# 10U air-cooled AI server with eight GPUs

**Who and why**
- For data-centre operators who train AI models in air-cooled rooms with no liquid loop.
- Stopped training is their largest loss, so uptime and quick repair come first.
- Premium product: cost matters less than uptime.
- About 2,000 servers a year.

**What it must hold**
- Eight 1,000 W GPU modules on their maker's ready-built baseboard, 408 x 532 mm.
- Two 500 W processors (LGA 7529) and 24 DDR5 memory modules.
- Ten 2.5-inch U.2 drives, 15 mm thick, and two M.2 22 x 80 boot drives.
- At least eight low-profile PCIe cards at the rear.

**Rack**
- 19-inch rack, 10U: face 482.6 mm wide, holes 465.1 mm apart, U of 44.45 mm, opening 450 mm.
- The rack's shelf rails carry the weight.
- Depth at most 1,000 mm with handles, without mains plugs.
- Mass at most 150 kg fully fitted.

**Power**
- Two separate feeds, 200 to 240 V, with C20 inlets (16 A each).
- Full load must continue on either feed alone.
- At most 14 kW drawn.

**Cooling**
- Air only, front to back, with inlet air up to 35 °C.
- Air leaves no more than 20 K warmer, also with one fan failed.
- Processor chips stay below 95 °C.

**Service**
- Drives, power supplies and fans are swapped without tools while the server runs.
- Memory and processors can be reached with the server still in its rack.
- No service action needs more than 100 N of hand force.
- Nothing that is pulled forward may fall out by accident.

**Safety**
- Plastics near live circuits are rated UL 94 V-0.
- The metal body has a point for the rack's earth strap.

---

## What the brief adds up to

The GPUs give 8,000 W, the processors 1,000 W, and fans, drives, memory and switches bring the rating to 12,000 W. Air carries about 1,150 J per m³ and K, so a 20 K rise needs 12,000 / (1,150 x 20) = 0.52 m³/s.

The other hard case is service. A fully fitted server is rated at 133 kg, and nobody should move that to change a memory module.

## Two trays instead of one deep box

A single box on slides, opened from above, would put all 133 kg in front of the rack. I split it into a GPU tray above and a CPU tray below. The rear part of the chassis stays put with the supplies, card slots and ten fans. The CPU tray is 172 mm high, which leaves 261 mm for the GPU tray.

Cables between the trays would have to be unplugged before either moved. A fixed midplane with seven blind-mate sockets a tray avoids that. It is screwed to a brace, the GPU shelf and the card tray, and its lower edge stands between floor tabs, so trays and supplies don't push on a free board.

The CPU tray's face is stacked in three bands: five 80 mm fans to 88 mm, ten drives in two rows to 128 mm, then boot drives, card openings and USB. Fans at 85 mm pitch fill 423 of the 425.6 mm inside the tray.

## Drawing the CPU tray without tipping it

Ball slides about 12.7 mm thick are the obvious choice. The chassis is 444.6 mm wide inside, so they would leave 416.8 mm inside the tray, and the memory row alone is 416.2 mm. Instead the tray slides on the chassis floor, and two 22 mm rollers at its rear run 0.4 mm under the GPU shelf.

A steel catch, held down by its own weight, meets a pin on the rack ear about 387 mm out and holds until a thumb lifts it. I allow 25 kg, centred 230 mm behind the face. The tray tips about the floor's front edge, 153 mm behind that centre and 161 mm ahead of the rollers. Each roller takes 245 x 153 / 161 / 2, about 120 N.

Two 2.5 mm steel levers seat each tray. A claw pulls on a fixed pin 16 mm from the pivot and the hand acts up to 90 mm away, a ratio of 5.6. Swinging the lever out brings a horn against the pin's other side and unplugs the tray. A captive thumb screw locks each lever to the ear.

## Getting 1,000 W out of each GPU

The fins are 0.3 mm aluminium at 2 mm pitch. With about 60 W/m²K in such gaps, the tip of a 50 mm fin keeps only a quarter of the temperature rise at its foot. Fins 216 mm high, fed from below, would be idle over most of their height. Each GPU therefore gets a vapour chamber with sixteen 8 mm heat pipes that cross the stack at different levels. Two steel baffles close the ways round the sinks.

The processors use the same fins, 50 mm high, on a milled copper base. Four 6 mm pipes carry heat to two stacks further forward, which add 0.20 m² to the 0.48 m² above the base. Four springs, compressed 3.3 mm at about 74 N/mm, press each sink down with nearly 1,000 N. A 3 mm steel backplate stiffens the board, with a 0.25 mm film between steel and copper. The board's sag over the plate's 50 x 76 mm window must still be worked out.

Ten rear fans draw through both trays, the lower one by windows in the midplane. Four 60 mm fans inside the CPU tray pull air through the drives and blow it over the PCIe switches. A clear shroud turns the front fans' air from the memory lanes into the processor sinks.

## Power on one feed

Two supplies of 5,250 W give 10,500 W, too little for one feed. Three give 15,750 W, so there are six. At 200 V each of three draws 12,000 / 3 / 200 = 20 A, more than one C20 inlet carries, hence two inlets a supply.

At 12 V the GPUs would need 667 A; at 54 V they need 148 A. With the rear fans the bus carries about 175 A. Its 20 x 3 mm copper bar then works at 2.9 A/mm².

## Making 2,000 a year

- **Large sheet parts:** mostly 1.2 mm galvanised steel, punched or laser-cut and folded. The bend radius is one sheet thickness, and extruded collars give M3 screws 2.3 mm of thread, over four turns.
- **Small repeated sheet parts:** fan boxes (30,000 a year), fan guides, dividers and card blanks justify press tools.
- **Drive and fan carriers, handles and latches:** moulded in V-0 PC or PC-ABS, with draft. The fan carrier's air openings need slides that draw to the front and rear, so its outer sides narrow by half a degree that way.
- **Films and shroud:** cut with steel-rule dies. The shroud is then bent.
- **Sinks:** fins are stamped, locked together, nickel-plated and soldered. The regulator sinks are sawn and milled.
- **Bought:** GPU baseboard, chips, drives, fans, supplies, connectors, heat pipes, vapour chambers and fasteners.

## Order of assembly

1. Press standoffs into the CPU pan; fit the fan board and the motherboard with its sockets and plates.
2. Fit regulator sinks, processors, processor sinks and shroud.
3. Rivet in the drive cage with its backplane and front panel.
4. Screw in the mezzanine with the switch board, then the inner fan bay. Add rollers, catch and levers.
5. Rivet the chassis round the midplane frame; screw on fan shelves and lid; rivet on the ears.
6. Fit rear fans and supplies, then the GPU tray, then the CPU tray with its fans and drives.

## Check against the brief

The model that follows doesn't yet have the changes called for in this list, and each of them holds up its release.

- **Contents:** met for the eight GPUs, two processors, 24 memory modules and twelve drives, which all have places. Missed so far for the rear cards: there are ten openings, but the card board has no card sockets yet. It must get at least eight, with data and power lines from the midplane, and the cards' draw must be checked against the 12 kW.
- **Rack:** to be tested. The body is 449.4 mm over its rivet heads in a 450 mm opening, which leaves only 0.3 mm a side for errors in the folded and riveted sheet. ISO 2768-m allows ±0.8 mm on that width, so rivet and screw heads must be sunk flush, for 1.5 mm a side. The face is 482.6 x 443.7 mm. The flat floor rests on the shelf rails; its sag between them isn't worked out yet.
- **Depth:** met, 895 mm of the 1,000 mm allowed, from lever lips to supply handles.
- **Mass:** met, 133 kg rated against 150 kg.
- **Power:** met, 12 kW rated against 14 kW, with 15.75 kW on either feed and 10 A of 16 A in each inlet.
- **Air rise:** to be tested. I estimate 640 l/s, and 580 l/s with a rear fan out, which gives 12,000 / (1,150 x 0.58) = 18 K.
- **Processors below 95 °C:** to be tested.
- **Swaps while running:** met for drives, supplies, front fans and rear fans. Missed for the four inner fans, which need the server shut down. They are still inside the chassis when the catch stops the tray, so it must be drawn further and held up. Their work must pass to fans that are swapped from the front or rear, and whether the present fifteen can take it on has to be tested. Whenever the catch is lifted, a lift table must carry the tray.
- **Memory and processors in the rack:** met. The tray stops 387 mm out, and the memory ends 327 mm behind its face. The shroud overlaps the front memory latches, so it comes out first, with its four push rivets and the drive and USB cables that cross above it.
- **Hand force:** to be tested. At 100 N a lever, the pair puts about 1,100 N on the connectors. With the CPU tray at its catch, the floor's edge carries about 480 N, so sliding takes over 100 N once the friction coefficient passes 0.21, as it can on dry zinc. Floor and shelf need thin low-friction strips.
- **Nothing falls out:** to be tested. Both trays have catches, but the GPU tray has no rollers and its walls would bear on the lid, so it needs a lift table. Its catch sits 190 mm further forward than the CPU tray's and stops it about 197 mm out. The modules and their sinks are centred 263 mm behind its face, so its centre of mass should then lie about 70 mm inside the shelf's front edge; at 387 mm it would be 120 mm past it. Weighing must confirm this.
- **V-0 plastics:** met for the moulded parts, films, shroud and the two control panels. A panel in plain PET is not specified as V-0, so these are ordered in V-0 polycarbonate film. The ABS service tag lies on the steel cage, away from live circuits. Cable insulation and thermal pads have no rating yet and must be ordered in V-0 too.
- **Earth:** met, by an M4 stud at the rear.
- **Cost:** not costed.

Three more weak spots stay open. Rear cards need the lid and fan shelves off, whose screws sit in the chassis sides, so the whole server must leave the rack. Those screws must move to where a hand reaches them from the rear. A motherboard change needs the fan bay and mezzanine out; the buyer must be asked whether that is quick enough. The small regulator sinks shed only a few watts each, so those circuits rely on the board's copper, which must be tested, with larger sinks if it runs too hot.

design.py (build123d, millimetres) builds the pieces and their assembly, and ends with product, the parts list, where each made piece names the folder of its shop programs. Part 1 of 3:

FILE: design.py
"""x runs across the front, y from the tray's face to the rear, z up from the tray's underside.
Chassis pieces are modelled round the tray at home, and then set back by DRAWN_OUT."""
from itertools import pairwise
from math import cos, hypot, radians, sin

from build123d import *


T = 1.2  # structural sheet; every inside bend radius is one thickness
BEND = 2 * T  # from an outer face to the start of its bend
RIVET_HOLE, WIDE_RIVET_HOLE, SCREW_HOLE, CLINCH_HOLE, COLLAR_H = 3.3, 3.4, 3.4, 4.2, 1.1
VENT, VENT_PITCH, GUARD_PITCH = 5, (6.3, 5.5), (5.9, 5.1)  # across flats; staggered pitches of grille and fan guard
POST = 8  # board standoffs, from the sheet's far face
FILM_T = 0.25  # insulating film where steel is clamped on a board's live copper

# Chassis
DRAWN_OUT = 740
CASE_X, CASE_FRONT, CASE_REAR, CASE_TOP = 223.5, -4, 837, 437.6
CASE_IN = CASE_X - T
RACK_W, RACK_HOLES, U = 482.6, 465.1, 44.45  # rack 19
PANEL_H = 10 * U - 0.8
RACK_MID = PANEL_H / 2 - T
EAR_Y, EAR_T, EAR_COLLAR = -8, 2, 1.6
SHELF_Z, MIDPLANE_Y = 173, 566
GPU_Z = SHELF_Z + T
REAR_SHELF_Z = [SHELF_Z + 88 * k for k in range(3)]
FLANGES = [(90, 260), (300, 470), (510, 560)]  # of floor and shelf, between the trays' guides
PSU_W, PSU_H, PSU_L, PSU_PITCH = 69, 80, 259, 71
SUPPLY_SOCKET_Z, SUPPLY_TIES = 28.8, (592, 808)
PSU_X = [PSU_PITCH * (k - 2.5) for k in range(6)]
CARD_FLOOR, CARD_WALL, CARD_TOP = 81, 822, SHELF_Z - POST + T
CARD_PITCH, CARD_W = 20.32, 18.42  # PCIe bracket
CARD_X = [side * (100 + CARD_PITCH * k) for side in (-1, 1) for k in range(5)]
BUS_Z, BUS_SIZE = (46, 13), (420, 20, 3)  # 54 V, and below it the return
BRACE_Z, BRACE_L, MIDPLANE_PLAY = 211, 60, 0.2

# Trays
TRAY_X, TRAY_L, TRAY_H = 214, 532, 172
TRAY_IN = TRAY_X - T
GPU_H = CASE_TOP - T - 1 - GPU_Z
GPU_AT = [(88 * (k - 1.5), y) for y in (125, 400) for k in range(4)]
MESH_W = 99.5
MESH_X = [MESH_W * (k - 1.5) for k in range(4)]  # the grille in four panels
MODULE_H, CHAMBER_T = 12, 6
PIVOT_Y, PIVOT_Z, CAM_ARM, LEVER_T = 10, 28, 16, 2.5
LEVER_FREE, LEVER_SWING = 50, 62
STOP_R, STOP_ANGLE, STOP_D = 22, 95, 7.1
CATCH_AT, CATCH_ARM, CATCH_DROP, CATCH_LIFT = (345, 88), 55, 13, 10
THUMB_Z, THUMB_TRAVEL = RACK_MID - 2.5 * U, 4
FERRULE_HOLE, KNURL = 6.4, 0.045  # the knurls of ferrules and cam pins stand this much over their holes all round
THUMB_TURN = THUMB_TRAVEL / 0.7 * 360
ROLLER_Y, ROLLER_Z, ROLLER_D, ROLLER_W, ROLLER_CHAMFER = 544, 161.6, 22, 6, 0.8
ROLLER_BORE, ROLLER_RECESS = 8.1, (13, 2)
BRACKET_T, BRACKET_HOLES = 5, [(0, 0, 5), (-22, 0, 4), (-37, 0, 4)]  # tapped for the axle and two screws

# Drive cage and front
CAGE_Z, CAGE_TOP, CAGE_L = 88, 127.8, 121
BAY_PITCH, ROW_PITCH = 78.3, 17.5
BAY_X = [BAY_PITCH * (k - 2) for k in range(5)]
DIVIDER_X = [BAY_PITCH * (k - 2.5) for k in range(6)]
STAKE_Y, PEG_Y, STAKE_D, PEG_D = (44.5, 106.5), (25, 76), 4.2, 2.4
CARRIER_X, CARRIER_H = 38.2, 16
DRIVE_W, DRIVE_L, DRIVE_H, DRIVE_END = 69.85, 100.45, 15, 114  # drive 2.5
HANDLE_AT, LATCH_ROOT, HANDLE_SWING = (-31, 3), (25.2, 9.3), 49
CAGE_REAR = CAGE_L + T
BACKPLANE_Y, BACKPLANE_GRIP = CAGE_REAR + FILM_T, 2 + FILM_T + T
M2_X, M2_Z, M2_H, M2_TOP = (-203, -189.5), 132, 30, 166
TAG_X, TAG_T, TAG_PULL, HOLDER_T, HOLDER_Z = 4.7, 2, 20, 0.8, CAGE_TOP + 4
FRONT_SLOTS = [(x, z) for z in (140, 140 + CARD_PITCH) for x in (115, -112)]
PORTS = [(-30, 17, 8), (-6, 13, 6), (10, 13, 6), (32, 14, 10)]  # VGA, two USB, management: x, width, height
USB_X, USB_Z = 199, 152

# Fans
BOX_T, BOX_W, BOX_L, FAN_PITCH = 0.8, 83.2, 70, 85
FAN_X = [FAN_PITCH * (k - 2) for k in range(5)]
FAN_HOLES = {80: 71.5, 60: 50}  # fan 80, fan 60
FAN_FACE, FAN_PLUG_X, LATCH_T, LATCH_Z, BARB_Y = -1, 28, 0.6, 86.2, 15
TIE_X, TIE_PEGS = (-FAN_PITCH / 2, FAN_PITCH / 2), ((8, 30), (15, 37))  # dividers between the fans, their lower and upper pegs
FRONT_PLUG, REAR_PLUG, FAN_PLUG_DROP = (8, 6), (6, 8), 28  # width and height are coded: 12 V and 54 V fans don't enter each other's sockets
FAN_BOARD_Y, FAN_SOCKET_Y = (84, 134), FAN_FACE + BOX_T + 92
BAY_Y, BAY_W, BAY_Z, BAY_TOP = 457.5, 64.2, 102, 167
INNER_X = [82.6 * (k - 1.5) for k in range(4)]
CAP_W, CAP_H, CAP_T, CAP_WALL, CAP_AXIS, ARM_ROOT = 63, 63, 2, 30.4, 30.4, 31

# Boards
BOARD_T, SMALL_BOARD_T = 2.4, 1.6
BOARD_TOP = POST + BOARD_T
MAIN_X, MAIN_Y = 210, (170, 456)
CPU_X, CPU_Y = 103.3, 256
CPU_SIZE, SOCKET_H, CPU_H = (70.5, 104.5), 4, 8.6  # LGA 7529; heights over the board
DIMM_PITCH, DIMM_L = 8.8, 142  # DDR5 socket
DIMM_X = [side * (first + DIMM_PITCH * k) for side in (-1, 1) for first in (DIMM_PITCH / 2, 160.5) for k in range(6)]
VR_Y, VR_SCREWS, STAGE_H = 339, 56, 1
VR_SIZE, VR_EAR, VR_SLOT, VR_PITCH, VR_SLOTS = (64, 8, 11), 4, 2.5, 3.7, 12
VR_COMB, VR_RELIEF = (VR_SLOTS * VR_PITCH + VR_PITCH - VR_SLOT) / 2, VR_SCREWS - 7
EMPTY_HOLES = [(x, 353) for x in (-146, -63, 63, 146)]
MEZZ_Z, MEZZ_Y = 86, (414, 548)
SWITCH_Z = MEZZ_Z + 6
SWITCH_Y, SWITCH_H, SWITCH_SCREWS = 511, 3.5, 54
PAD_T, PAD_GAP = 1.5, 1.1  # thermal pad, free and squeezed
PLUG_X, GUIDE_X, PLUG_END = (-196.5, -181.5, -70, -40, 40, 70, 181.5), (-169, 169), 554
COVER_X, COVER_TOP, COVER_Y = 206, 160, (492, 543.5, 557.5)
PORT_H = 5.5  # cable connectors
MAIN_PORTS = {"left link": (-70, 404), "right link": (62, 404), "left drives": (-198, 392), "right drives": (190, 372), "usb": (203, 398),
              "power": (172, 440), "second power": (84, 440), "drive power": (176, 386), "fans": (-197, 177)}
SWITCH_PORTS = {"left link": (-160, 437), "right link": (126, 437), "power": (160, 439)}
DRIVE_PORTS, DRIVE_POWER = [(x - 21, CAGE_TOP - 7) for x in BAY_X], (185.5, CAGE_TOP - 11)
SIDEBANDS = [(x, CAGE_Z - 6) for x in (-65, 81)]
FAN_PORT, REAR_PORTS, CARD_PORT = (-190, 125), ((-150, 186), (150, 186), (0, 104)), (-40, 680)

# CPU heat sink
SINK_SIZE, SINK_T, SINK_CORNER, SINK_HOLE = (95, 124), 8.5, 2, 6.5
SINK_NUTS = [(x, y) for x in (-41.5, 41.5) for y in (-33.5, 33.5)]
PIPE_D, PIPE_SEAT = 6, 6.1
GPU_PIPE_D, GPU_PIPE_SEAT, RISER_D = 8, 8.25, 8.2
PIPES = [(11, -92, 18), (3.7, -107, 25)]  # groove x, y of the cross run, bend radius
FIN_T, FIN_PITCH, FIN_H = 0.3, 2, 50
WING_X, WING_Y, WING_SIZE = 29, -118, (33, 45)
FIN_STACKS = {  # length, height, fins, places of the locks on top, holes
    "centre": (SINK_SIZE[1], FIN_H, 28, (3.5, 11.5, 62, 112.5, 120.5), ()),
    "side": (41, FIN_H, 9, (6.5, 20.5, 34.5), ()),
    "corner": (15, FIN_H, 9, (3.5, 11.5), ()),
    "wing": (*WING_SIZE, 33, (), [(y - WING_Y, 11) for _, y, _ in PIPES]),
    "gpu": (146, 216, 39, (8, 73, 138), [(8.5 + 8.6 * k, 20 + 12 * (7 * k % 16)) for k in range(16)]),
}
FIN_BORE = {"wing": PIPE_SEAT, "gpu": GPU_PIPE_SEAT}
LOCK_W = 6
WING_DROP = 11 + PIPE_SEAT / 2
BOLSTER_T, BACKPLATE_T, NUT_L = 2, 3, 28
BACKPLATE_WINDOW = 50, 76
BOLSTER_SCREWS = [(x, y) for x in (-25, 25) for y in (-60.5, 60.5)]
SPRING_D, SPRING_WIRE, SPRING_FREE = 11, 2, 16.2  # 245 N each
SPRING_L = BOLSTER_T + NUT_L - CPU_H - SINK_T
SHROUD_T, SHROUD_Z, SHROUD_FLAP = 1, 74.5, 48

UP, DOWN, FRONT, REAR, LEFT, RIGHT = (0, 0, 1), (0, 0, -1), (0, -1, 0), (0, 1, 0), (-1, 0, 0), (1, 0, 0)
WAY = {"x": RIGHT, "y": REAR, "z": UP}
BASE = (Align.CENTER, Align.CENTER, Align.MIN)
UNDER = (Align.CENTER, Align.CENTER, Align.MAX)
CUT = Mode.SUBTRACT
TURNED = Rot(0, 0, 180)


# Places: the origin lies on a face, and z points away from it

def spots(way, points):
    return [Plane(point, REAR if way[0] else RIGHT, way).location for point in points]


def on_top(z, points):
    return spots(UP, [(x, y, z) for x, y in points])


def on_walls(x, points):
    return [place for side in (-1, 1) for place in spots((side, 0, 0), [(side * x, y, z) for y, z in points])]


def behind(places, depth):
    """The same places on the far face, looking the other way."""
    return [place * Pos(0, 0, -depth) * Rot(180, 0, 0) for place in places]


def within(frames, places):
    return [frame * place for frame in frames for place in places]


def guides(xs, ys):
    """Roots of lanced tabs that run along y; their windows lie toward the middle."""
    return [Pos(x, y, T) * Rot(0, 0, 90 if x > 0 else -90) for x in xs for y in ys]


def stop_beside(pivot, angle):
    return pivot[0] + STOP_R * cos(radians(angle)), pivot[1] + STOP_R * sin(radians(angle))


def grid(xs, ys):
    return [(x, y) for x in xs for y in ys]


def pair(size):
    return -size, size


TAB, LEDGE, TONGUE, BARB = (16, 7, 90), (18, 3.6, 90), (6, 14, 15), (6, 3.5, 20)  # lances: width, length, rise
PAD = (31, 9, 1.5, T)  # emboss: length, width, corner, height
RIB = (380, 8, 2, 4)
PAN_RIBS, GPU_RIBS = on_top(T, grid([0], (160, 360))), on_top(T, grid([0], (62, 335)))
PADS = on_top(CAGE_TOP, [(x, 18.5) for x in BAY_X if x])
PAD_SLOT, PAD_SLOTS = (11.5, 2.2), within(PADS, [Pos(x, 1.5) for x in pair(7.5)])
FAN_GUIDES = guides(pair(1.5 * FAN_PITCH), (20, 60))
REAR_GUIDES = FAN_GUIDES + guides(pair(2.5 * FAN_PITCH), (20, 60))
TRAY_GUIDES = guides(pair(TRAY_X + T), (70, 280, 490)) + [Pos(x, TRAY_L + T / 2, T) for x in pair(150)]  # and two stops
MIDPLANE_GUIDES = [Pos(x, y + side * (MIDPLANE_PLAY + T / 2), T) * Rot(0, 0, 90 - 90 * side)  # they hold its lower edge, with the return bar, at each supply
                   for x in PSU_X for side, y in ((-1, MIDPLANE_Y - BUS_SIZE[2]), (1, MIDPLANE_Y + BOARD_T))]
FLOOR_TABS = within([Pos(0, 0, -T)], TRAY_GUIDES + MIDPLANE_GUIDES + guides([PSU_PITCH * k for k in range(-3, 4) if k], (620, 800)))
LEDGES = [Plane((side * T / 2, y, ROW_PITCH * row - T / 2), (0, -side, 0), (side, 0, 0)).location
          for row in (1, 2) for side, ys in ((1, (26, 80)), (-1, (53, 107))) for y in ys]
TAG_TONGUE = [Plane((TAG_X - 6, 48, HOLDER_Z), LEFT, DOWN).location]
LATCH_BARB = [Pos(0, BARB_Y + BARB[1], LATCH_Z + LATCH_T) * TURNED]

SOCKETS = on_top(BOARD_TOP, [(x, CPU_Y) for x in pair(CPU_X)])
MAIN_SCREWS = on_top(BOARD_TOP, grid(pair(54), [381]) + grid((-152, 0, 152), [177]) + grid(pair(200), [420]) + grid((-120, 0, 120), [448]))
VR_SINKS = on_top(BOARD_TOP, [(x, VR_Y) for x in pair(CPU_X)])
VR_BOLTS = within(VR_SINKS, [Pos(x, 0, VR_EAR) for x in pair(VR_SCREWS / 2)])
FAN_BOARD_SCREWS = on_top(POST + SMALL_BOARD_T, grid((-180, -60, 60, 180), [112]))
SWITCH_SCREWS_AT = on_top(SWITCH_Z + BOARD_T, grid((-185, 0, 185), (442, 498)))
SWITCHES = on_top(SWITCH_Z + BOARD_T, [(x, SWITCH_Y) for x in INNER_X])
SWITCH_BOLTS = behind(within(SWITCHES, [Pos(x, 0) for x in pair(SWITCH_SCREWS / 2)]), BOARD_T)
GPU_SCREWS = on_top(POST + 3, grid(pair(198), (40, 262, 500)) + [(0, 262)])
CARD_BOARD_SCREWS = on_top(CARD_FLOOR + POST + SMALL_BOARD_T, grid((-200, 0, 200), (670, 790)))
BACKPLANE_HIGH = spots(REAR, [(x + 30, BACKPLANE_Y + 2, CAGE_TOP - 7) for x in BAY_X[:4]])
BACKPLANE_LOW = spots(REAR, [(x, BACKPLANE_Y + 2, CAGE_Z - 7) for x in (-140, -40, 40, 140)])
MIDPLANE_TOP = spots(FRONT, [(x, MIDPLANE_Y, BRACE_Z - 7) for x in (-212, -105, 0, 105, 212)])
MIDPLANE_HIGH = spots(REAR, [(x, MIDPLANE_Y + BOARD_T, SHELF_Z - 7) for x in (-195, -105, 0, 105, 195)])
MIDPLANE_LOW = spots(FRONT, [(x, MIDPLANE_Y, CARD_FLOOR + 8.5) for x in (-208, -105, 0, 105, 208)])
SPARE_SCREWS = on_top(CAGE_TOP, grid((-49, 58), (28, 104)))
STRIP_SCREW = on_top(CAGE_TOP + T, [(1, 114)])
M2_SCREWS = on_top(CAGE_TOP + T, grid([-175], (32, 101)))
DOCK_SCREW = on_top(M2_TOP, [(sum(M2_X) / 2, 99)])
USB_SCREWS = spots(FRONT, [(USB_X, 0, USB_Z + z) for z in pair(11)])
COVER_SCREWS = spots(FRONT, [(x + end, -BOX_T, z) for x, z in FRONT_SLOTS for end in pair(54)])
BLANK_SCREWS = on_top(CARD_TOP + BOX_T, [(x, CARD_WALL + 7.5) for x in CARD_X])
BRACKET_SCREWS = on_walls(TRAY_X, [(ROLLER_Y + y, ROLLER_Z) for y, _, _ in BRACKET_HOLES[1:]])

# Fan bay and mezzanine unscrew to free the motherboard; lid and fan shelves, to reach the card slots
MEZZ_SCREWS = on_walls(TRAY_X, grid((425, 518), [MEZZ_Z + 8.5]))
BAY_SCREWS = on_walls(TRAY_X, grid((BAY_Y - 20, BAY_Y + 20), (115, 150)))
LID_SCREWS = on_walls(CASE_X, grid((60, 310, 560, 810), [CASE_TOP - 8.5]))
REAR_SHELF_SCREWS = on_walls(CASE_X, grid((40, 120), [8.5]))

FLOOR_RIVETS = on_walls(TRAY_X, grid((20, 100), [CAGE_Z + 8]))
TOP_RIVETS = on_walls(TRAY_X, grid((20, 100), [CAGE_TOP - 8]))
PANEL_RIVETS = on_walls(TRAY_X, grid([8], (140, 162)))
LIP_RIVETS = on_top(CAGE_TOP + T, grid((-163, -107, -28, 46, 106, 177), [7.5]))
STRIP_RIVETS = on_top(CAGE_TOP + T, grid((-127, 12, 127), [114]))
HOLDER_RIVETS = on_top(CAGE_TOP + HOLDER_T, grid((TAG_X - 22.3, TAG_X + 22.3), (22, 77)))
FAN_GUIDE_AT = [Pos(x, BAY_Y, BAY_Z + T) * turn * Pos(CAP_W / 2 + 0.2, 0) for x in INNER_X for turn in (Rot(), TURNED)]
GUIDE_HOLES = [Pos(5.8, y) for y in pair(15.5)]
GUIDE_RIVETS = behind(within(FAN_GUIDE_AT, GUIDE_HOLES), T)
FOOT_RIVETS = spots(DOWN, [(x, y, MEZZ_Z) for x in pair(COVER_X - 8) for y in (508, 535)])
GRILLE_RIVETS = on_walls(TRAY_X, grid([8], (25, 110, 195)))
BAFFLES = [Pos(0, y - FIN_STACKS["gpu"][0] / 2 - 0.5 - T) for _, y in GPU_AT[::4]]
BAFFLE_HOLES = on_walls(TRAY_X, grid([8], (45, 200)))
BAFFLE_RIVETS = within(BAFFLES, BAFFLE_HOLES)
SHROUD_RIVETS = on_walls(TRAY_X, grid((135, 180), [SHROUD_Z - 9]))
MESH_RIVETS = spots(FRONT, [(x, 0, z) for x in MESH_X for z in (9, GPU_H - 9)])
EAR_RIVETS = on_walls(CASE_X, grid([20], [RACK_MID + z for z in (-155, -80, 0, 80, 155)]))
SHELF_RIVETS = on_walls(CASE_X, grid((105, 245, 385, 540), [SHELF_Z + 8]))
BRACE_RIVETS = on_walls(CASE_X, grid((583, 614), [BRACE_Z + 8]))
BASE_RIVETS = on_walls(CASE_X, grid((105, 385, 540, 765), [7]))
CARD_RIVETS = on_walls(CASE_X, grid((600, 800), [CARD_FLOOR + 8]))
REAR_SHELVES = [Pos(0, CASE_REAR, z) * TURNED for z in REAR_SHELF_Z]
PIVOTS = on_walls(TRAY_X, [(PIVOT_Y, PIVOT_Z)])
STOP_PINS = on_walls(TRAY_IN, [stop_beside((PIVOT_Y, PIVOT_Z), STOP_ANGLE)])
CATCH_PIVOT, CATCH_STOP = on_walls(TRAY_X, [CATCH_AT])[1:], on_walls(TRAY_IN, [stop_beside(CATCH_AT, CATCH_LIFT)])[1:]
CATCH_PINS = spots(LEFT, [(CASE_IN, PIVOT_Y, floor + CATCH_AT[1] - CATCH_DROP) for floor in (0, GPU_Z)])
SHELF_POSTS = on_top(CARD_TOP - T, grid(TIE_X, [CARD_WALL + 7.5]))
EARTH_STUD = spots(REAR, [(190, CASE_REAR - T, 385)])  # for the rack's bonding strap
UPSIDE_DOWN = Pos(0, 0, 2 * RACK_MID) * Rot(0, 180, 0)  # the GPU tray's levers
GPU_LEVER_FRAME = Pos(0, 0, -GPU_Z) * UPSIDE_DOWN
GPU_CATCH_FRAME = Pos(0, -190, 0)  # further forward, so that the GPU tray stops before it can tip
CAM_PINS = spots(LEFT, [(CASE_IN, PIVOT_Y, z) for z in (PIVOT_Z - CAM_ARM, 2 * RACK_MID - PIVOT_Z + CAM_ARM)])
EAR_THREADS = spots(FRONT, [(RACK_HOLES / 2, EAR_Y, z) for z in (THUMB_Z, 2 * RACK_MID - THUMB_Z)])


# Features

def across(axis, at):
    """The sketch plane square to an axis: (y, z) for x, (x, z) for y, (x, y) for z."""
    return {"x": Plane.YZ.offset(at), "y": Plane.XZ.offset(-at), "z": Plane.XY.offset(at)}[axis]


def block(xs, ys, zs, mode=Mode.ADD):
    with Locations(tuple(sum(span) / 2 for span in (xs, ys, zs))):
        Box(*(abs(b - a) for a, b in (xs, ys, zs)), mode=mode)


def prism(axis, span, corners, mode=Mode.ADD, radius=0, taper=0):
    with BuildSketch(across(axis, span[0])) as outline:
        turning = sum(a[0] * b[1] - a[1] * b[0] for a, b in pairwise([*corners, corners[0]]))
        Polygon(*corners[::1 if turning > 0 else -1], align=None)
        if radius:
            fillet(outline.vertices(), radius)
    extrude(outline.sketch, span[1] - span[0], dir=WAY[axis], taper=taper, mode=mode)


def bent(axis, span, path, t=T):
    """Folded sheet: the path is one face of its section, and the metal lies to its left."""
    points = [Vector(point) for point in path]
    lefts = [(b - a).normalized().rotate(Axis.Z, 90) for a, b in pairwise(points)]
    backs = [p + (a + b) * (t / (1 + a.dot(b))) for p, a, b in zip(points, lefts[:1] + lefts, lefts + lefts[-1:])]
    with BuildSketch(across(axis, span[0])) as section:
        Polygon(*points, *backs[::-1], align=None)
        for face, back, (a, b) in zip(points[1:], backs[1:], pairwise(lefts)):
            inside, outside = (back, face) if a.cross(b).Z > 0 else (face, back)
            fillet(section.vertices().sort_by_distance(inside)[0], t)
            fillet(section.vertices().sort_by_distance(outside)[0], 2 * t)
    extrude(section.sketch, span[1] - span[0], dir=WAY[axis])


def channel(span, x, z, rim):
    """A floor on z with two walls up to rim; or, with rim below it, a roof under z."""
    bent("y", span, [(-x, rim), (-x, z), (x, z), (x, rim)][::1 if rim > z else -1])


def holes(places, d, depth=5):
    with Locations(*places):
        Cylinder(d / 2, 2 * depth, mode=CUT)

def peg(at, span, d, mode=Mode.ADD):
    """A moulded post or hole, d across at its foot."""
    with BuildSketch(across("z", span[0])) as foot, Locations(at):
        Circle(d / 2)
    extrude(foot.sketch, span[1] - span[0], taper=0.6, mode=mode)


def collars(places):
    """Extruded and tapped M3."""
    with Locations(*places):
        Cylinder((3 + T) / 2, COLLAR_H, align=BASE)
    holes(places, 3, 2)


def lances(places, width, length, rise, t=T):
    roots = within(places, [Pos(0, 0, -t / 2)])
    with Locations(*roots):
        Box(width, length, t, align=(Align.CENTER, Align.MIN, Align.CENTER), mode=CUT)
        Cylinder(t / 2, width, rotation=(0, 90, 0))
    with Locations(*within(roots, [Rot(rise, 0, 0)])):
        Box(width, length, t, align=(Align.CENTER, Align.MIN, Align.CENTER))

def embosses(places, length, width, corner, height):
    for drop, mode in ((0, Mode.ADD), (T, CUT)):
        with BuildSketch(*[Plane(place).offset(-drop) for place in places]) as foot:
            RectangleRounded(length + 2 * height, width + 2 * height, corner + height)
        extrude(foot.sketch, height, taper=45, mode=mode)


def honeycomb(width, height, pitch, radius=None):
    """Middles of the vents in a field, or in the round part of it."""
    across_, up = pitch
    columns, rows = int(width / across_ / 2), int((height - 6) / up / 2)
    field = [(across_ * (i + j % 2 / 2), up * j) for j in range(-rows, rows + 1) for i in range(-columns, columns + 1 - j % 2)]
    return [point for point in field if not radius or hypot(*point) < radius]


def vents(plane, points):
    with BuildSketch(plane) as field:
        with Locations(*points):
            RegularPolygon(VENT / 2, 6, major_radius=False, rotation=30)
    extrude(field.sketch, 2, both=True, mode=CUT)


def stakes(ys, z, way, staked):
    """Tabs on an upright sheet's edge that pass through another sheet and are upset over it."""
    tab, head_d, head_h = 4, 5, 0.5
    tail = T if staked else T + head_h * 3.14 * head_d ** 2 / 4 / (tab * T)
    for y in ys:
        block(pair(T / 2), (y - tab / 2, y + tab / 2), (z, z + way * tail))
        if staked:
            with Locations((0, y, z + way * (T + head_h / 2))):
                Cylinder(head_d / 2, head_h)


def pivot_holes(pivot, angle, swing):
    """A lever's eye, and the slot whose ends meet its stop pin."""
    with BuildSketch(across("x", TRAY_X)) as openings, Locations(pivot):
        Circle(6.2 / 2)
        SlotArc(Edge.make_circle(STOP_R, start_angle=angle - swing, end_angle=angle), STOP_D + 0.2)
    extrude(openings.sketch, LEVER_T, mode=CUT)


def turned(profile):
    with BuildSketch(Plane.XZ) as half:
        Polygon(*profile, align=None)
    revolve(half.sketch, Axis.Z)


def plate(xs, ys, t, screws=(), windows=()):
    """A bare circuit board, lying on z = 0."""
    with BuildPart() as board:
        with BuildSketch():
            with Locations((sum(xs) / 2, sum(ys) / 2)):
                RectangleRounded(xs[1] - xs[0], ys[1] - ys[0], 2)
            for x, y, w, h in windows:
                with Locations((x, y)):
                    RectangleRounded(w, h, 2, mode=CUT)
            for x, y, d in screws:
                with Locations((x, y)):
                    Circle(d / 2, mode=CUT)
        extrude(amount=t)
    return board.part


def drilled(places, frame=Pos(), d=3.2):
    return [(*tuple((frame.inverse() * place).position)[:2], d) for place in places]


def posts(screws, z):
    """Where the standoffs under these screws stand."""
    return on_top(z, [(screw.position.X, screw.position.Y) for screw in screws])


PAN_POSTS = posts(MAIN_SCREWS + VR_BOLTS + FAN_BOARD_SCREWS, 0)


# CPU tray: sheet metal

def make_tray_pan():
    with BuildPart() as pan:
        channel((0, TRAY_L), TRAY_X, 0, TRAY_H)
        holes(TOP_RIVETS + PANEL_RIVETS + SHROUD_RIVETS, RIVET_HOLE)
        holes(MEZZ_SCREWS + BAY_SCREWS, SCREW_HOLE)
        holes(FLOOR_RIVETS, WIDE_RIVET_HOLE)
        holes(PAN_POSTS, CLINCH_HOLE)
        holes(STOP_PINS + CATCH_STOP, STOP_D)
        holes(BRACKET_SCREWS, 4.5)
        holes(PIVOTS + CATCH_PIVOT, 5.4)
        holes(on_top(0, grid(TIE_X, TIE_PEGS[0])), PEG_D)
        embosses(PAN_RIBS, *RIB)
        lances(FAN_GUIDES, *TAB)
    return pan.part


def make_roller_bracket():
    with BuildPart() as bracket:
        with BuildSketch():
            SlotCenterPoint((BRACKET_HOLES[-1][0] / 2, 0), (0, 0), 18)
            for x, y, d in BRACKET_HOLES:
                with Locations((x, y)):
                    Circle(d / 2, mode=CUT)
        extrude(amount=BRACKET_T)
    return bracket.part


def make_roller():
    with BuildPart() as roller:
        Cylinder(ROLLER_D / 2, ROLLER_W, align=BASE)
        chamfer(roller.edges().filter_by(GeomType.CIRCLE), ROLLER_CHAMFER)
        with Locations((0, 0, ROLLER_W)):
            CounterBoreHole(ROLLER_BORE / 2, ROLLER_RECESS[0] / 2, ROLLER_RECESS[1])
    return roller.part


def make_lever(side):
    """Its claw draws the tray in behind the ear's pin; past LEVER_FREE the horn pushes it out."""
    inner, outer = TRAY_X, TRAY_X + LEVER_T
    tab_y, lip_y = EAR_Y, -30
    edge, top = tab_y - 2 * LEVER_T, THUMB_Z + 9
    fork = [(27, 3), (13.5, -12), (13.5, -21), (3.2, -21), (3.2, -11), (-3, -9.5), (-9.7, -4), (-16.6, -9.8), (-24, -2)]
    head = [(-14, 30), (0, 30), (15, 26), (26, 15)]
    outline = [(PIVOT_Y + y, PIVOT_Z + z) for y, z in fork] + [(lip_y + 3, 42), (lip_y + 3, top), (edge, top), (edge, 62)]
    outline += [(PIVOT_Y + y, PIVOT_Z + z) for y, z in head]
    with BuildPart() as lever:
        prism("x", (inner, outer), outline)
        fillet(lever.edges().filter_by(Axis.X).filter_by(lambda e: e.center().Z < top - 1), 1.2)
        bent("z", (top - 18, top), [(inner, edge - 1), (inner, tab_y), (RACK_W / 2 - 1, tab_y)][::-1], LEVER_T)
        bent("z", (60, top), [(inner, lip_y + 6), (inner, lip_y), (inner + 9 * sin(radians(30)), lip_y - 9 * cos(radians(30)))], LEVER_T)
        with BuildSketch(across("x", inner)), Locations((-20, 76)):
            SlotOverall(34, 4, rotation=90)
        extrude(amount=LEVER_T, mode=CUT)
        pivot_holes((PIVOT_Y, PIVOT_Z), STOP_ANGLE, LEVER_SWING)
        holes(EAR_THREADS[:1], FERRULE_HOLE)
    return lever.part if side > 0 else mirror(lever.part, Plane.YZ)


def make_tray_catch():
    """Its weight drops the undercut hook in front of the ear's pin; a thumb on the tail lifts it. The ramp lets the tray in."""
    hook = [(CATCH_ARM + y, z - CATCH_DROP) for y, z in ((2, 4), (-1, -3.5), (3, -3.5), (20, 7), (8, 18))]
    outline = [(-34, 6), (-34, -3), (-6, -8), *hook, (22, 12), (0, 9)]
    with BuildPart() as catch:
        prism("x", (TRAY_X, TRAY_X + LEVER_T), [(CATCH_AT[0] + y, CATCH_AT[1] + z) for y, z in outline], radius=1.2)
        pivot_holes(CATCH_AT, CATCH_LIFT, CATCH_LIFT)
    return catch.part


def make_air_shroud():
    """Clear sheet that keeps the front fans' air low, and turns it from the memory lanes into the CPU sinks."""
    front, rear = CAGE_L, CPU_Y - SINK_SIZE[1] / 2 - 0.5
    inner, outer, edge = CPU_X - SINK_SIZE[0] / 2, CPU_X + SINK_SIZE[0] / 2, TRAY_IN - 5
    with BuildPart() as shroud:
        bent("y", (front + 5, rear - 5), [(TRAY_IN, SHROUD_Z - 16), (TRAY_IN, SHROUD_Z), (-TRAY_IN, SHROUD_Z), (-TRAY_IN, SHROUD_Z - 16)], SHROUD_T)
        block(pair(edge), (front, rear - 2 * SHROUD_T), (SHROUD_Z - SHROUD_T, SHROUD_Z))
        for span in ((-edge, -outer), pair(inner), (outer, edge)):
            bent("x", span, [(rear, SHROUD_FLAP), (rear, SHROUD_Z), (rear - 10, SHROUD_Z)], SHROUD_T)
        holes(SHROUD_RIVETS, RIVET_HOLE)
    return shroud.part


def make_cage_floor():
    with BuildPart() as floor:
        channel((T, CAGE_L - T), TRAY_IN, CAGE_Z, CAGE_Z + 14)
        bent("x", pair(192), [(100, CAGE_Z + T), (CAGE_REAR, CAGE_Z + T), (CAGE_REAR, CAGE_Z - 12)][::-1])
        holes(FLOOR_RIVETS, WIDE_RIVET_HOLE)
        holes(on_top(CAGE_Z, grid(DIVIDER_X, STAKE_Y)), STAKE_D)
        holes(on_top(CAGE_Z, grid(DIVIDER_X, PEG_Y) + grid(TIE_X, TIE_PEGS[1])), PEG_D)
        latch_slots(CAGE_Z)
        collars(behind(BACKPLANE_LOW, BACKPLANE_GRIP))
    return floor.part


def latch_slots(z):
    with Locations(*[(x, FAN_FACE + BARB_Y + 3.2, z) for x in FAN_X]):
        Box(9, 7, 4, mode=CUT)


CAGE_COLLARS = behind(SPARE_SCREWS, T) + behind(STRIP_SCREW + M2_SCREWS, 2 * T)


def make_cage_top():
    with BuildPart() as top:
        channel((T, CAGE_L - T), TRAY_IN, CAGE_TOP, CAGE_TOP - 14)
        embosses(PADS, *PAD)
        with Locations(*PAD_SLOTS):
            Box(*PAD_SLOT, 6, mode=CUT)
        holes(TOP_RIVETS + LIP_RIVETS + STRIP_RIVETS + HOLDER_RIVETS, RIVET_HOLE, 3)
        holes(on_top(CAGE_TOP, grid(DIVIDER_X, STAKE_Y)), STAKE_D)
        holes(on_top(CAGE_TOP, grid(DIVIDER_X, PEG_Y)), PEG_D)
        collars(CAGE_COLLARS)
    return top.part


def make_divider(staked=True):
    height = CAGE_TOP - CAGE_Z - 2 * T
    with BuildPart() as divider:
        block(pair(T / 2), (T, CAGE_L - 1.5), (0, height))
        stakes(STAKE_Y, 0, -1, staked)
        stakes(STAKE_Y, height, 1, staked)
        for y in PEG_Y:
            block(pair(T / 2), (y - 1, y + 1), (-T, height + T))
        for row in (0, 1):
            block(pair(T), (3.6, 12), (ROW_PITCH * row + 4.6, ROW_PITCH * row + 14.2), CUT)
        lances(LEDGES, *LEDGE)
    return divider.part


def make_fan_divider():
    """It guides two fans, and props their roof."""
    with BuildPart() as divider:
        block(pair(T / 2), (3, 46), (T, CAGE_Z))
        for ys, z in zip(TIE_PEGS, (0, CAGE_Z)):
            for y in ys:
                block(pair(T / 2), (y - 1, y + 1), (z, z + T))
    return divider.part


def make_backplane_strip():
    with BuildPart() as strip:
        bent("x", pair(132), [(CAGE_REAR, CAGE_TOP - 12), (CAGE_REAR, CAGE_TOP + T), (109.5, CAGE_TOP + T)])
        holes(STRIP_RIVETS + STRIP_SCREW, RIVET_HOLE, 2)
        collars(behind(BACKPLANE_HIGH, BACKPLANE_GRIP))
    return strip.part


def make_tag_holder():
    foot, wall, roof = 26.5, 17, HOLDER_Z
    with BuildPart() as holder:
        hat = [(-foot, CAGE_TOP), (-wall, CAGE_TOP), (-wall, roof), (wall, roof), (wall, CAGE_TOP), (foot, CAGE_TOP)]
        bent("y", (12.5, 85), [(TAG_X + x, z) for x, z in hat], HOLDER_T)
        holes(HOLDER_RIVETS, RIVET_HOLE)
        block((TAG_X + 1, TAG_X + 12), (17, 22.5), (roof - 1, roof + 1), CUT)
        lances(TAG_TONGUE, *TONGUE, HOLDER_T)
    return holder.part


def make_service_tag():
    with BuildPart() as tag:
        with BuildSketch():
            with Locations((0, 39.5)):
                RectangleRounded(33.4, 93, 4)
            with Locations((-6, 58.5 + TAG_PULL / 2)):
                Rectangle(8, TAG_PULL + 6.4, mode=CUT)
        extrude(amount=TAG_T)
    return tag.part


def make_m2_cage():
    with BuildPart() as cage:
        bent("y", (12.5, 115), [(-170, CAGE_TOP + T), (-182, CAGE_TOP + T), (-182, M2_TOP), (-210.5, M2_TOP), (-210.5, CAGE_TOP)])
        block((-184, -170), (12, 26), (CAGE_TOP, CAGE_TOP + BEND), CUT)
        holes(M2_SCREWS + DOCK_SCREW, SCREW_HOLE, 2)
        holes(on_top(M2_TOP, grid([sum(M2_X) / 2], (23, 90))), 6.5, 2)
    return cage.part


def make_front_panel():
    lip_top = CAGE_TOP + BEND
    with BuildPart() as panel:
        block(pair(TRAY_IN - BEND), (0, T), (CAGE_Z, TRAY_H - BEND))
        block(pair(DIVIDER_X[-1] + 1), (0, T), (CAGE_Z, lip_top), CUT)
        bent("z", (132, TRAY_H - BEND - 1), [(-TRAY_IN, 12.3), (-TRAY_IN, 0), (TRAY_IN, 0), (TRAY_IN, 12.3)])
        for span in ((-170, TAG_X - 18), (TAG_X + 18, 184)):
            bent("x", span, [(0, 135), (0, CAGE_TOP), (12, CAGE_TOP)])
        for span in ((-209, -183), (194, 209)):
            bent("x", span, [(11, TRAY_H), (0, TRAY_H), (0, 165)])
        for x, z in FRONT_SLOTS:
            block((x - 44.5, x + 44.5), (0, T), (z - 6, z + 6), CUT)
        for x in M2_X:
            block((x - 3.7, x + 4.4), (0, T), (M2_Z, M2_Z + M2_H + 0.4), CUT)
        block((USB_X - 7, USB_X + 7), (0, T), (USB_Z - 7, USB_Z + 7), CUT)
        holes(PANEL_RIVETS + LIP_RIVETS, RIVET_HOLE, 3)
        holes(USB_SCREWS, SCREW_HOLE)
        collars(behind(COVER_SCREWS, BOX_T + T))
    return panel.part


def make_slot_cover(ports=()):
    with BuildPart() as cover:
        with BuildSketch():
            RectangleRounded(120, CARD_W, 2)
            with Locations(*[(x, 0) for x in pair(54)]):
                Circle(SCREW_HOLE / 2, mode=CUT)
            for x, width, height in ports:
                with Locations((x, 0)):
                    Rectangle(width, height, mode=CUT)
        extrude(amount=BOX_T)
    return cover.part


def make_mezzanine():
    front, rear = MEZZ_Y
    with BuildPart() as shelf:
        channel((front + BEND, rear - BEND), TRAY_IN, MEZZ_Z, MEZZ_Z + 14)
        bent("x", pair(190), [(rear, MEZZ_Z - 9), (rear, MEZZ_Z + T), (front, MEZZ_Z + T), (front, MEZZ_Z - 9)])
        collars(behind(MEZZ_SCREWS, 2 * T))
        holes(FOOT_RIVETS + on_top(MEZZ_Z, grid((-172, -117, -98, 98, 117), [421.5])), RIVET_HOLE, 3)
        holes(posts(SWITCH_SCREWS_AT, MEZZ_Z), CLINCH_HOLE)
    return shelf.part


def make_switch_cover():
    front, rear, tongue = COVER_Y
    foot = MEZZ_Z + T
    with BuildPart() as cover:
        bent("y", (front + 9, rear), [(COVER_X - 13, foot), (COVER_X, foot), (COVER_X, COVER_TOP), (-COVER_X, COVER_TOP), (-COVER_X, foot), (13 - COVER_X, foot)])
        top = [(BEND - COVER_X, front), (COVER_X - BEND, front), (COVER_X - BEND, rear), (116, rear), (108, tongue), (-108, tongue), (-116, rear), (BEND - COVER_X, rear)]
        prism("z", (COVER_TOP - T, COVER_TOP), top)
        fillet(cover.edges().filter_by(Axis.Z).filter_by(lambda e: abs(e.center().X) < 120), 5)
        holes(FOOT_RIVETS, RIVET_HOLE)
    return cover.part


INNER_FANS = [Pos(x, BAY_Y, BAY_Z + T) for x in INNER_X]
INNER_PLUG = (-18, 0)


def make_fan_bay():
    front, rear = BAY_Y - BAY_W / 2 - T, BAY_Y + BAY_W / 2 + T
    with BuildPart() as bay:
        bent("x", pair(TRAY_IN - BEND), [(front - 6, BAY_TOP - T), (front, BAY_TOP - T), (front, BAY_Z), (rear, BAY_Z), (rear, BAY_TOP - T), (rear + 6, BAY_TOP - T)])
        channel((front + BEND + 1.5, rear - BEND - 1.5), TRAY_IN, BAY_Z, BAY_TOP - BEND)
        for side in (-1, 1):  # lifting tabs
            bent("y", (BAY_Y - 16.5, BAY_Y + 16.5), [(side * TRAY_IN, 150), (side * TRAY_IN, BAY_TOP), (side * 199, BAY_TOP)][::side])
        holes(spots(FRONT, [(x, BAY_Y, BAY_Z + T + CAP_AXIS) for x in INNER_X]), 51, BAY_W)
        collars(behind(BAY_SCREWS, 2 * T))
        holes(GUIDE_RIVETS + on_top(BAY_Z, grid(pair(188), (BAY_Y - 25, BAY_Y + 25))), RIVET_HOLE, 3)
        with Locations(*within(INNER_FANS, [Pos(*INNER_PLUG)])):
            Box(10, 16, 4, mode=CUT)
    return bay.part


def make_fan_guide():
    with BuildPart() as guide:
        bent("y", pair(22), [(0, 50), (0, 0), (9.4, 0)])
        holes(GUIDE_HOLES, RIVET_HOLE)
        block((0, T), pair(6), (36, 44.3), CUT)  # seat of the carrier's barb
    return guide.part


# Fans

def fan_screws(size, y, z):
    return spots(FRONT, [(dx, y, z + dz) for dx, dz in grid(pair(FAN_HOLES[size] / 2), pair(FAN_HOLES[size] / 2))])


BOX_SCREWS = fan_screws(80, 0, BOX_W / 2)
CAP_SCREWS = [turn * place for turn in (Rot(), TURNED) for place in fan_screws(60, -CAP_WALL, CAP_AXIS)[1::2]]


def make_fan_box():
    half = BOX_W / 2
    with BuildPart() as box:
        bent("x", pair(half), [(BOX_L, BOX_W), (0, BOX_W), (0, 0), (BOX_L, 0)], BOX_T)
        bent("z", (half - 15, half + 13), [(half - 5, BOX_T), (half + 2 * BOX_T, BOX_T), (half + 2 * BOX_T, -16)][::-1], BOX_T)  # grip
        holes(BOX_SCREWS, 5.2)
        vents(Plane.XZ.shift_origin((0, 0, half)), honeycomb(78, 78, GUARD_PITCH, 37))
    return box.part


def make_fan_latch():
    with BuildPart() as latch:
        bent("x", pair(6), [(-7, LATCH_Z - 7), (-7, LATCH_Z), (49, LATCH_Z), (56, BOX_W), (68, BOX_W)], LATCH_T)
        lances(LATCH_BARB, *BARB, LATCH_T)
    return latch.part


def fan_pocket():
    with BuildPart() as pocket:
        with BuildSketch(across("z", CAP_H - CAP_T)):
            Rectangle(60.3, 56.1)
        extrude(amount=-CAP_H, taper=-0.5)
    return pocket.part

def make_fan_carrier():
    """A cap over the fan. The loop stands on a sprung arm, whose barb catches in the guide."""
    half, deck, pocket = CAP_W / 2, (CAP_H - CAP_T, CAP_H), fan_pocket()
    with BuildPart() as cap:
        block(pair(half), pair(CAP_WALL), (0, deck[0]))
        add(pocket, mode=CUT)
        block(pair(half), pair(27), (0, 20), CUT)
        with BuildSketch(across("z", deck[0])):
            Rectangle(CAP_W, CAP_W)
            Rectangle(60.3, 54, mode=CUT)
            with Locations((-23.5, 0)):
                Rectangle(15, 47)
            with Locations((25.5, -22), (25.5, 22)):
                Rectangle(11, 2)
            with Locations((26.25, 0)):
                RectangleRounded(10.5, 30, 4)
                Rectangle(5, 30, align=(Align.MIN, Align.CENTER))
            with Locations((-24.7, -12.5), (-24.7, 12.5)):
                Rectangle(7.5, 14, mode=CUT)
            with Locations((27.5, 0)):
                Rectangle(4.5, 19, mode=CUT)
        extrude(amount=CAP_T)
        for y in pair(15.8):
            block((29, half), (y - 0.8, y + 0.8), (ARM_ROOT, CAP_H), CUT)
        for x, y in grid(pair(half), pair(half)):  # draft for the mould's slides, which part in the middle and draw along y
            prism("z", (-1, CAP_H + 1), [(x, 0), (1.1 * x, 0), (1.1 * x, 1.1 * y), (0.99 * x, 1.1 * y)], CUT)
        prism("y", pair(5), [(half - 0.5, 37), (half + 1, 43), (half + 1, 44), (half - 0.5, 44)])
        holes([Plane.XZ.location * Pos(0, CAP_AXIS)], 54, half + 1)
        holes(CAP_SCREWS, 5.2, 3)
    return cap.part

def make_fan_frame(size, length, rear=False):
    """It blows toward its struts. A rear fan stands the other way round in its box, and has its plug at the intake."""
    half = size / 2
    with BuildPart() as frame:
        with BuildSketch(across("y", 0), across("y", length - 4)):
            RectangleRounded(size, size, 3)
            with GridLocations(FAN_HOLES[size], FAN_HOLES[size], 2, 2):
                Circle(4.3 / 2, mode=CUT)
        extrude(amount=-4)
        with Locations(Pos(0, length / 2) * Rot(90, 0, 0)):
            Cylinder(half - 0.2, length)
            Cylinder(half - 1.8, length, mode=CUT)
        with BuildSketch(across("y", length - 4)):
            Circle(0.22 * size)
            for angle in pair(45):
                Rectangle(size - 2, 2, rotation=angle)
        extrude(amount=-4)
        with BuildSketch(across("y", 6)):
            Circle(2)
        extrude(amount=10 - length)
        if size == 80:  # blind-mate plugs
            (w, h), x, y = (REAR_PLUG, -FAN_PLUG_X, -4) if rear else (FRONT_PLUG, FAN_PLUG_X, length + 4)
            with Locations((x, y, -FAN_PLUG_DROP)):
                Box(w, 16, h)
            chamfer(frame.edges().group_by(Axis.Y)[0 if rear else -1], 1.5)
        else:
            block((INNER_PLUG[0] - 3, INNER_PLUG[0] + 3), (length / 2 - 5, length / 2 + 5), (-37, -24.5))
            chamfer(frame.edges().group_by(Axis.Z)[0], 1.2)
    return frame.part


def make_fan_rotor(size, length):
    hub, tip = 0.22 * size, size / 2 - 3.5
    with BuildPart() as rotor:
        with Locations(Pos(0, length / 2 - 1) * Rot(90, 0, 0)):
            Cylinder(hub, length - 6.2)
            with Locations((0, 0, length / 2 - 16)), PolarLocations((hub + tip) / 2 - 1, 5):
                Box(tip - hub + 1, 1.2, 0.3 * size, rotation=(45, 0, 0))
        with BuildSketch(across("y", 5.9)):
            Circle(2.05)
        extrude(amount=-length, mode=CUT)
    return rotor.part


def make_socket(xs, ys, zs, *mouths):
    """A connector's housing."""
    with BuildPart() as socket:
        block(xs, ys, zs)
        for mouth in mouths:
            block(*mouth, CUT)
    return socket.part


def make_fan_socket(w, h):
    axis = T + BOX_W / 2 - FAN_PLUG_DROP - POST - SMALL_BOARD_T
    return make_socket(pair(5.6), (-7, 6), (0, axis + h / 2 + 1.8), (pair(w / 2 + 0.3), (-7, 0), (axis - h / 2 - 0.3, axis + h / 2 + 0.3)))


# Drives

DRIVE_HOLES = DRIVE_END - 14, DRIVE_END - 90.6  # drive 2.5
DRIVE_SCREWS = on_walls(CARRIER_X - 1.4, grid(DRIVE_HOLES, [3.7]))
HANDLE_TOP, CARRIER_FLOOR, CARRIER_WALL, LATCH_SEAT, LATCH_FOOT, HANDLE_POST = 13.8, 1.5, 11.6, 1.8, 4, 5.3


def upright(xs, ys, top):
    """A drafted post on the carrier's floor."""
    prism("z", (CARRIER_FLOOR, top), [(xs[0], ys[0]), (xs[1], ys[0]), (xs[1], ys[1]), (xs[0], ys[1])], taper=0.6)


def make_drive_carrier():
    x, y = LATCH_ROOT
    rail, rear = DRIVE_W / 2 + 0.05, DRIVE_END - DRIVE_L - 0.1
    side = [(CARRIER_X, CARRIER_WALL), (CARRIER_X, 109), (CARRIER_X - 1, 112), (rail, 112), (rail, rear)]
    with BuildPart() as carrier:
        prism("z", (0, CARRIER_H), side + [(-u, v) for u, v in side[::-1]], taper=0.6)
        block(pair(CARRIER_X), (-6, CARRIER_WALL + 0.2), (0, CARRIER_FLOOR))
        block(pair(BAY_PITCH / 2 - 0.15), (-6, T), (0, CARRIER_FLOOR))  # stops on the dividers
        with BuildSketch(across("z", 4)), Locations((-5.5, CARRIER_WALL + 1)), GridLocations(9, 0, 5, 1):  # vents
            Rectangle(6.5, 4)
        extrude(amount=CARRIER_H, taper=-0.6, mode=CUT)
        upright((16, 21), (-4.5, -0.5), 9)  # the handle's stop
        upright((x + 2, x + 6), (-5.4, -1.4), 9)  # the latch's stop
        peg(HANDLE_AT, (CARRIER_FLOOR, HANDLE_TOP + 0.2), HANDLE_POST)
        holes(on_top(HANDLE_TOP + 0.2, [HANDLE_AT]), 1.75, 7)
        upright((x - LATCH_FOOT - 1, x + LATCH_FOOT + 1), (y, CARRIER_WALL + 0.2), LATCH_SEAT)  # the latch's seat, between two ribs
        for side in (-1, 1):
            upright((x + side * (LATCH_FOOT + 0.1), x + side * (LATCH_FOOT + 1.5)), (y + 0.5, CARRIER_WALL + 0.3), 9)
        holes(DRIVE_SCREWS, 3.3, 2)
        with Locations(*DRIVE_SCREWS):
            Cylinder(5.4 / 2, 2, align=BASE, mode=CUT)
    return carrier.part


HANDLE_VENTS = [(x, x + 11) for x in (-26, -12, 2)], (4.6, 10.8)


def make_drive_handle():
    x, y = HANDLE_AT
    with BuildPart() as handle:
        with BuildSketch(across("z", HANDLE_TOP)):
            with BuildLine():
                ThreePointArc((x - 2, -7.2), (0, -11), (22, -9.5))
                Polyline((22, -9.5), (22, -6.5), (24, -6.5), (24, -4.6), (19.6, -4.6), (19.6, -7.4))
                ThreePointArc((19.6, -7.4), (0, -8.6), (x + 0.5, -5.4))
                Polyline((x + 0.5, -5.4), (x + 0.5, y), (x - 2, y), (x - 2, -7.2))
            make_face()
            with Locations(HANDLE_AT):
                Circle(4.3)
        extrude(amount=CARRIER_FLOOR + 0.1 - HANDLE_TOP, taper=1)
        prism("z", (HANDLE_TOP, 5), [(x - 8.6, y + 0.8), (x - 3, y + 0.3), (x - 2, y + 3.2), (x - 8.6, y + 3.2)], taper=0.6)  # heel
        peg(HANDLE_AT, (CARRIER_FLOOR, HANDLE_TOP), HANDLE_POST + 0.3, CUT)
        for span in HANDLE_VENTS[0]:
            block(span, (-12, -5), HANDLE_VENTS[1], CUT)
    return handle.part


def make_drive_latch():
    """The blade stands in line with the hook, so that a pull on the handle doesn't open it."""
    x, y = LATCH_ROOT
    root = [(x - 0.65, y), (x - LATCH_FOOT, y), (x - LATCH_FOOT, CARRIER_WALL), (x + LATCH_FOOT, CARRIER_WALL), (x + LATCH_FOOT, y), (x + 0.65, y)]
    button = [(x + 0.65, -6.7), (36, -6.7), (36, -9.2), (25, -9.2), (23.1, -7.5), (23.1, -6.7), (x - 0.65, -6.7)]
    with BuildPart() as latch:
        prism("z", (LATCH_SEAT, HANDLE_TOP), root + button, taper=0.6)
    return latch.part


def make_drive():
    with BuildPart() as drive:
        block(pair(DRIVE_W / 2), (DRIVE_END - DRIVE_L, DRIVE_END), (0.7, 0.7 + DRIVE_H))
        block(pair(22.5), (DRIVE_END - 5.5, DRIVE_END), (0, 7.5), CUT)
        block(pair(19.5), (DRIVE_END - 6, DRIVE_END - 0.5), (3.6, 4.8))
        holes(DRIVE_SCREWS, 3, 5.5)
        holes(on_top(0.7, grid(pair(61.72 / 2), DRIVE_HOLES)), 3, 3)
    return drive.part


def make_drive_socket():
    with BuildPart() as socket:
        block(pair(22), (DRIVE_END - 5.5, BACKPLANE_Y), (1.2, 7.2))
        chamfer(socket.edges().group_by(Axis.Y)[0], 1.2)
        block(pair(19.8), (DRIVE_END - 6, DRIVE_END), (3.4, 5), CUT)
    return socket.part


M2_CARD, M2_ROOT = (26, 106), 22
M2_SCREW = spots(RIGHT, [(2.1, M2_CARD[0], 14)])


def make_m2_carrier():
    arm, gap = M2_H - 2.6, M2_H - 5.6
    latch = [(6, M2_H), (1.5, M2_H + 1.3), (1.5, M2_H), (-9, M2_H), (-9, arm), (M2_ROOT, arm)]
    with BuildPart() as carrier:
        for side in (-1, 1):
            prism("x", (0, side * 1.3), [(-9, 0), (98, 0), (98, M2_H), *latch, (M2_ROOT, gap), (-9, gap)], taper=1)
            prism("x", (0, side * 4.3), [(-9, 0), (-0.1, 0), (-0.1, 2), (-7, 2), (-7, gap), (-9, gap)], taper=1)
            prism("x", (0, side * 4.3), [(-9, arm), (-0.3, arm), (-0.3, M2_H), (-9, M2_H)], taper=1)
        with BuildSketch(across("x", 0)), Locations((M2_CARD[0], 14)):  # the screw's boss
            Circle(2.3)
        extrude(amount=-3.3, taper=1)
        holes(M2_SCREW, 1.6, 6)
    return carrier.part


def make_m2_card():
    with BuildPart() as card:
        block((1.3, 2.1), M2_CARD, (3, 25))  # M.2 card 22 x 80
        block((2.1, 3.4), (M2_CARD[0] + 6, M2_CARD[1] - 8), (4, 24))
        holes(M2_SCREW, 2.4)
    return card.part


def make_m2_dock():
    with BuildPart() as dock:
        block((-209, -183.5), (14, 113), (CAGE_TOP + 1, M2_TOP - T))
        chamfer(dock.edges().filter_by(Axis.Y), 1)
        for x in M2_X:
            block((x - 1.5, x + 1.5), (14, 98), (M2_Z, M2_Z + M2_H + 0.3), CUT)
            block((x - 3.7, x), (14, M2_CARD[0] + 3), (M2_Z + 11, M2_Z + 17), CUT)
            block((x, x + 4), (14, 99), (M2_Z + 2.5, M2_Z + 25.5), CUT)
            block((x + 1.1, x + 2.3), (14, 106.2), (M2_Z + 2.8, M2_Z + 25.2), CUT)
        holes(DOCK_SCREW, 3, 7)
    return dock.part


def make_usb_block():
    with BuildPart() as ports:
        block((USB_X - 9, USB_X + 9), (T, 30), (USB_Z - 15, USB_Z + 15))
        for z in (USB_Z - 6.5, USB_Z + 1.3):
            block((USB_X - 6.3, USB_X + 6.3), (T, 11), (z, z + 5.2), CUT)
        holes(USB_SCREWS, 3, 7)
    return ports.part



BACKPLANE_AT = Plane((0, BACKPLANE_Y, 0), LEFT, REAR).location
MIDPLANE_AT = across("y", MIDPLANE_Y + BOARD_T).location
DRIVE_BAYS = [Pos(x, 0, CAGE_Z + T + ROW_PITCH * row) for row in (0, 1) for x in BAY_X]
PLUG_LEVELS = SWITCH_Z + BOARD_T, GPU_Z + POST + 3
PLUG_AXIS = 6
GUIDE_PINS = spots(FRONT, [(x, MIDPLANE_Y, z + PLUG_AXIS) for z in PLUG_LEVELS for x in GUIDE_X])
STUDS = within(SOCKETS, [Pos(x, y) for x, y in SINK_NUTS])
BOLSTER_BOLTS = within(SOCKETS, [Pos(x, y, BOLSTER_T) for x, y in BOLSTER_SCREWS])


def make_motherboard():
    screws = drilled(MAIN_SCREWS + VR_BOLTS + BOLSTER_BOLTS + on_top(0, EMPTY_HOLES)) + drilled(STUDS, d=4.3)
    return plate(pair(MAIN_X), MAIN_Y, BOARD_T, screws)


BACKPLANE_SIZE, BACKPLANE_HOLES = (pair(192), (CAGE_Z - 13, CAGE_TOP)), drilled(BACKPLANE_HIGH + BACKPLANE_LOW, BACKPLANE_AT)


def make_backplane():
    windows = [window for x in BAY_X for window in ((x, CAGE_Z + 14, 52, 7), (x - 6, CAGE_Z + 32, 30, 7))]  # air
    return plate(*BACKPLANE_SIZE, 2, BACKPLANE_HOLES, windows)


def make_backplane_film():
    """It covers the board where the cage's two flanges bear."""
    windows = [(x, CAGE_Z + 13.5, 60, 27) for x in BAY_X[1:-1]] + [(x, CAGE_TOP, 120, 2 * (CAGE_TOP - CAGE_Z)) for x in BACKPLANE_SIZE[0]]
    return plate(*BACKPLANE_SIZE, FILM_T, BACKPLANE_HOLES, windows)

def make_fan_board():
    return plate(pair(206), FAN_BOARD_Y, SMALL_BOARD_T, drilled(FAN_BOARD_SCREWS))
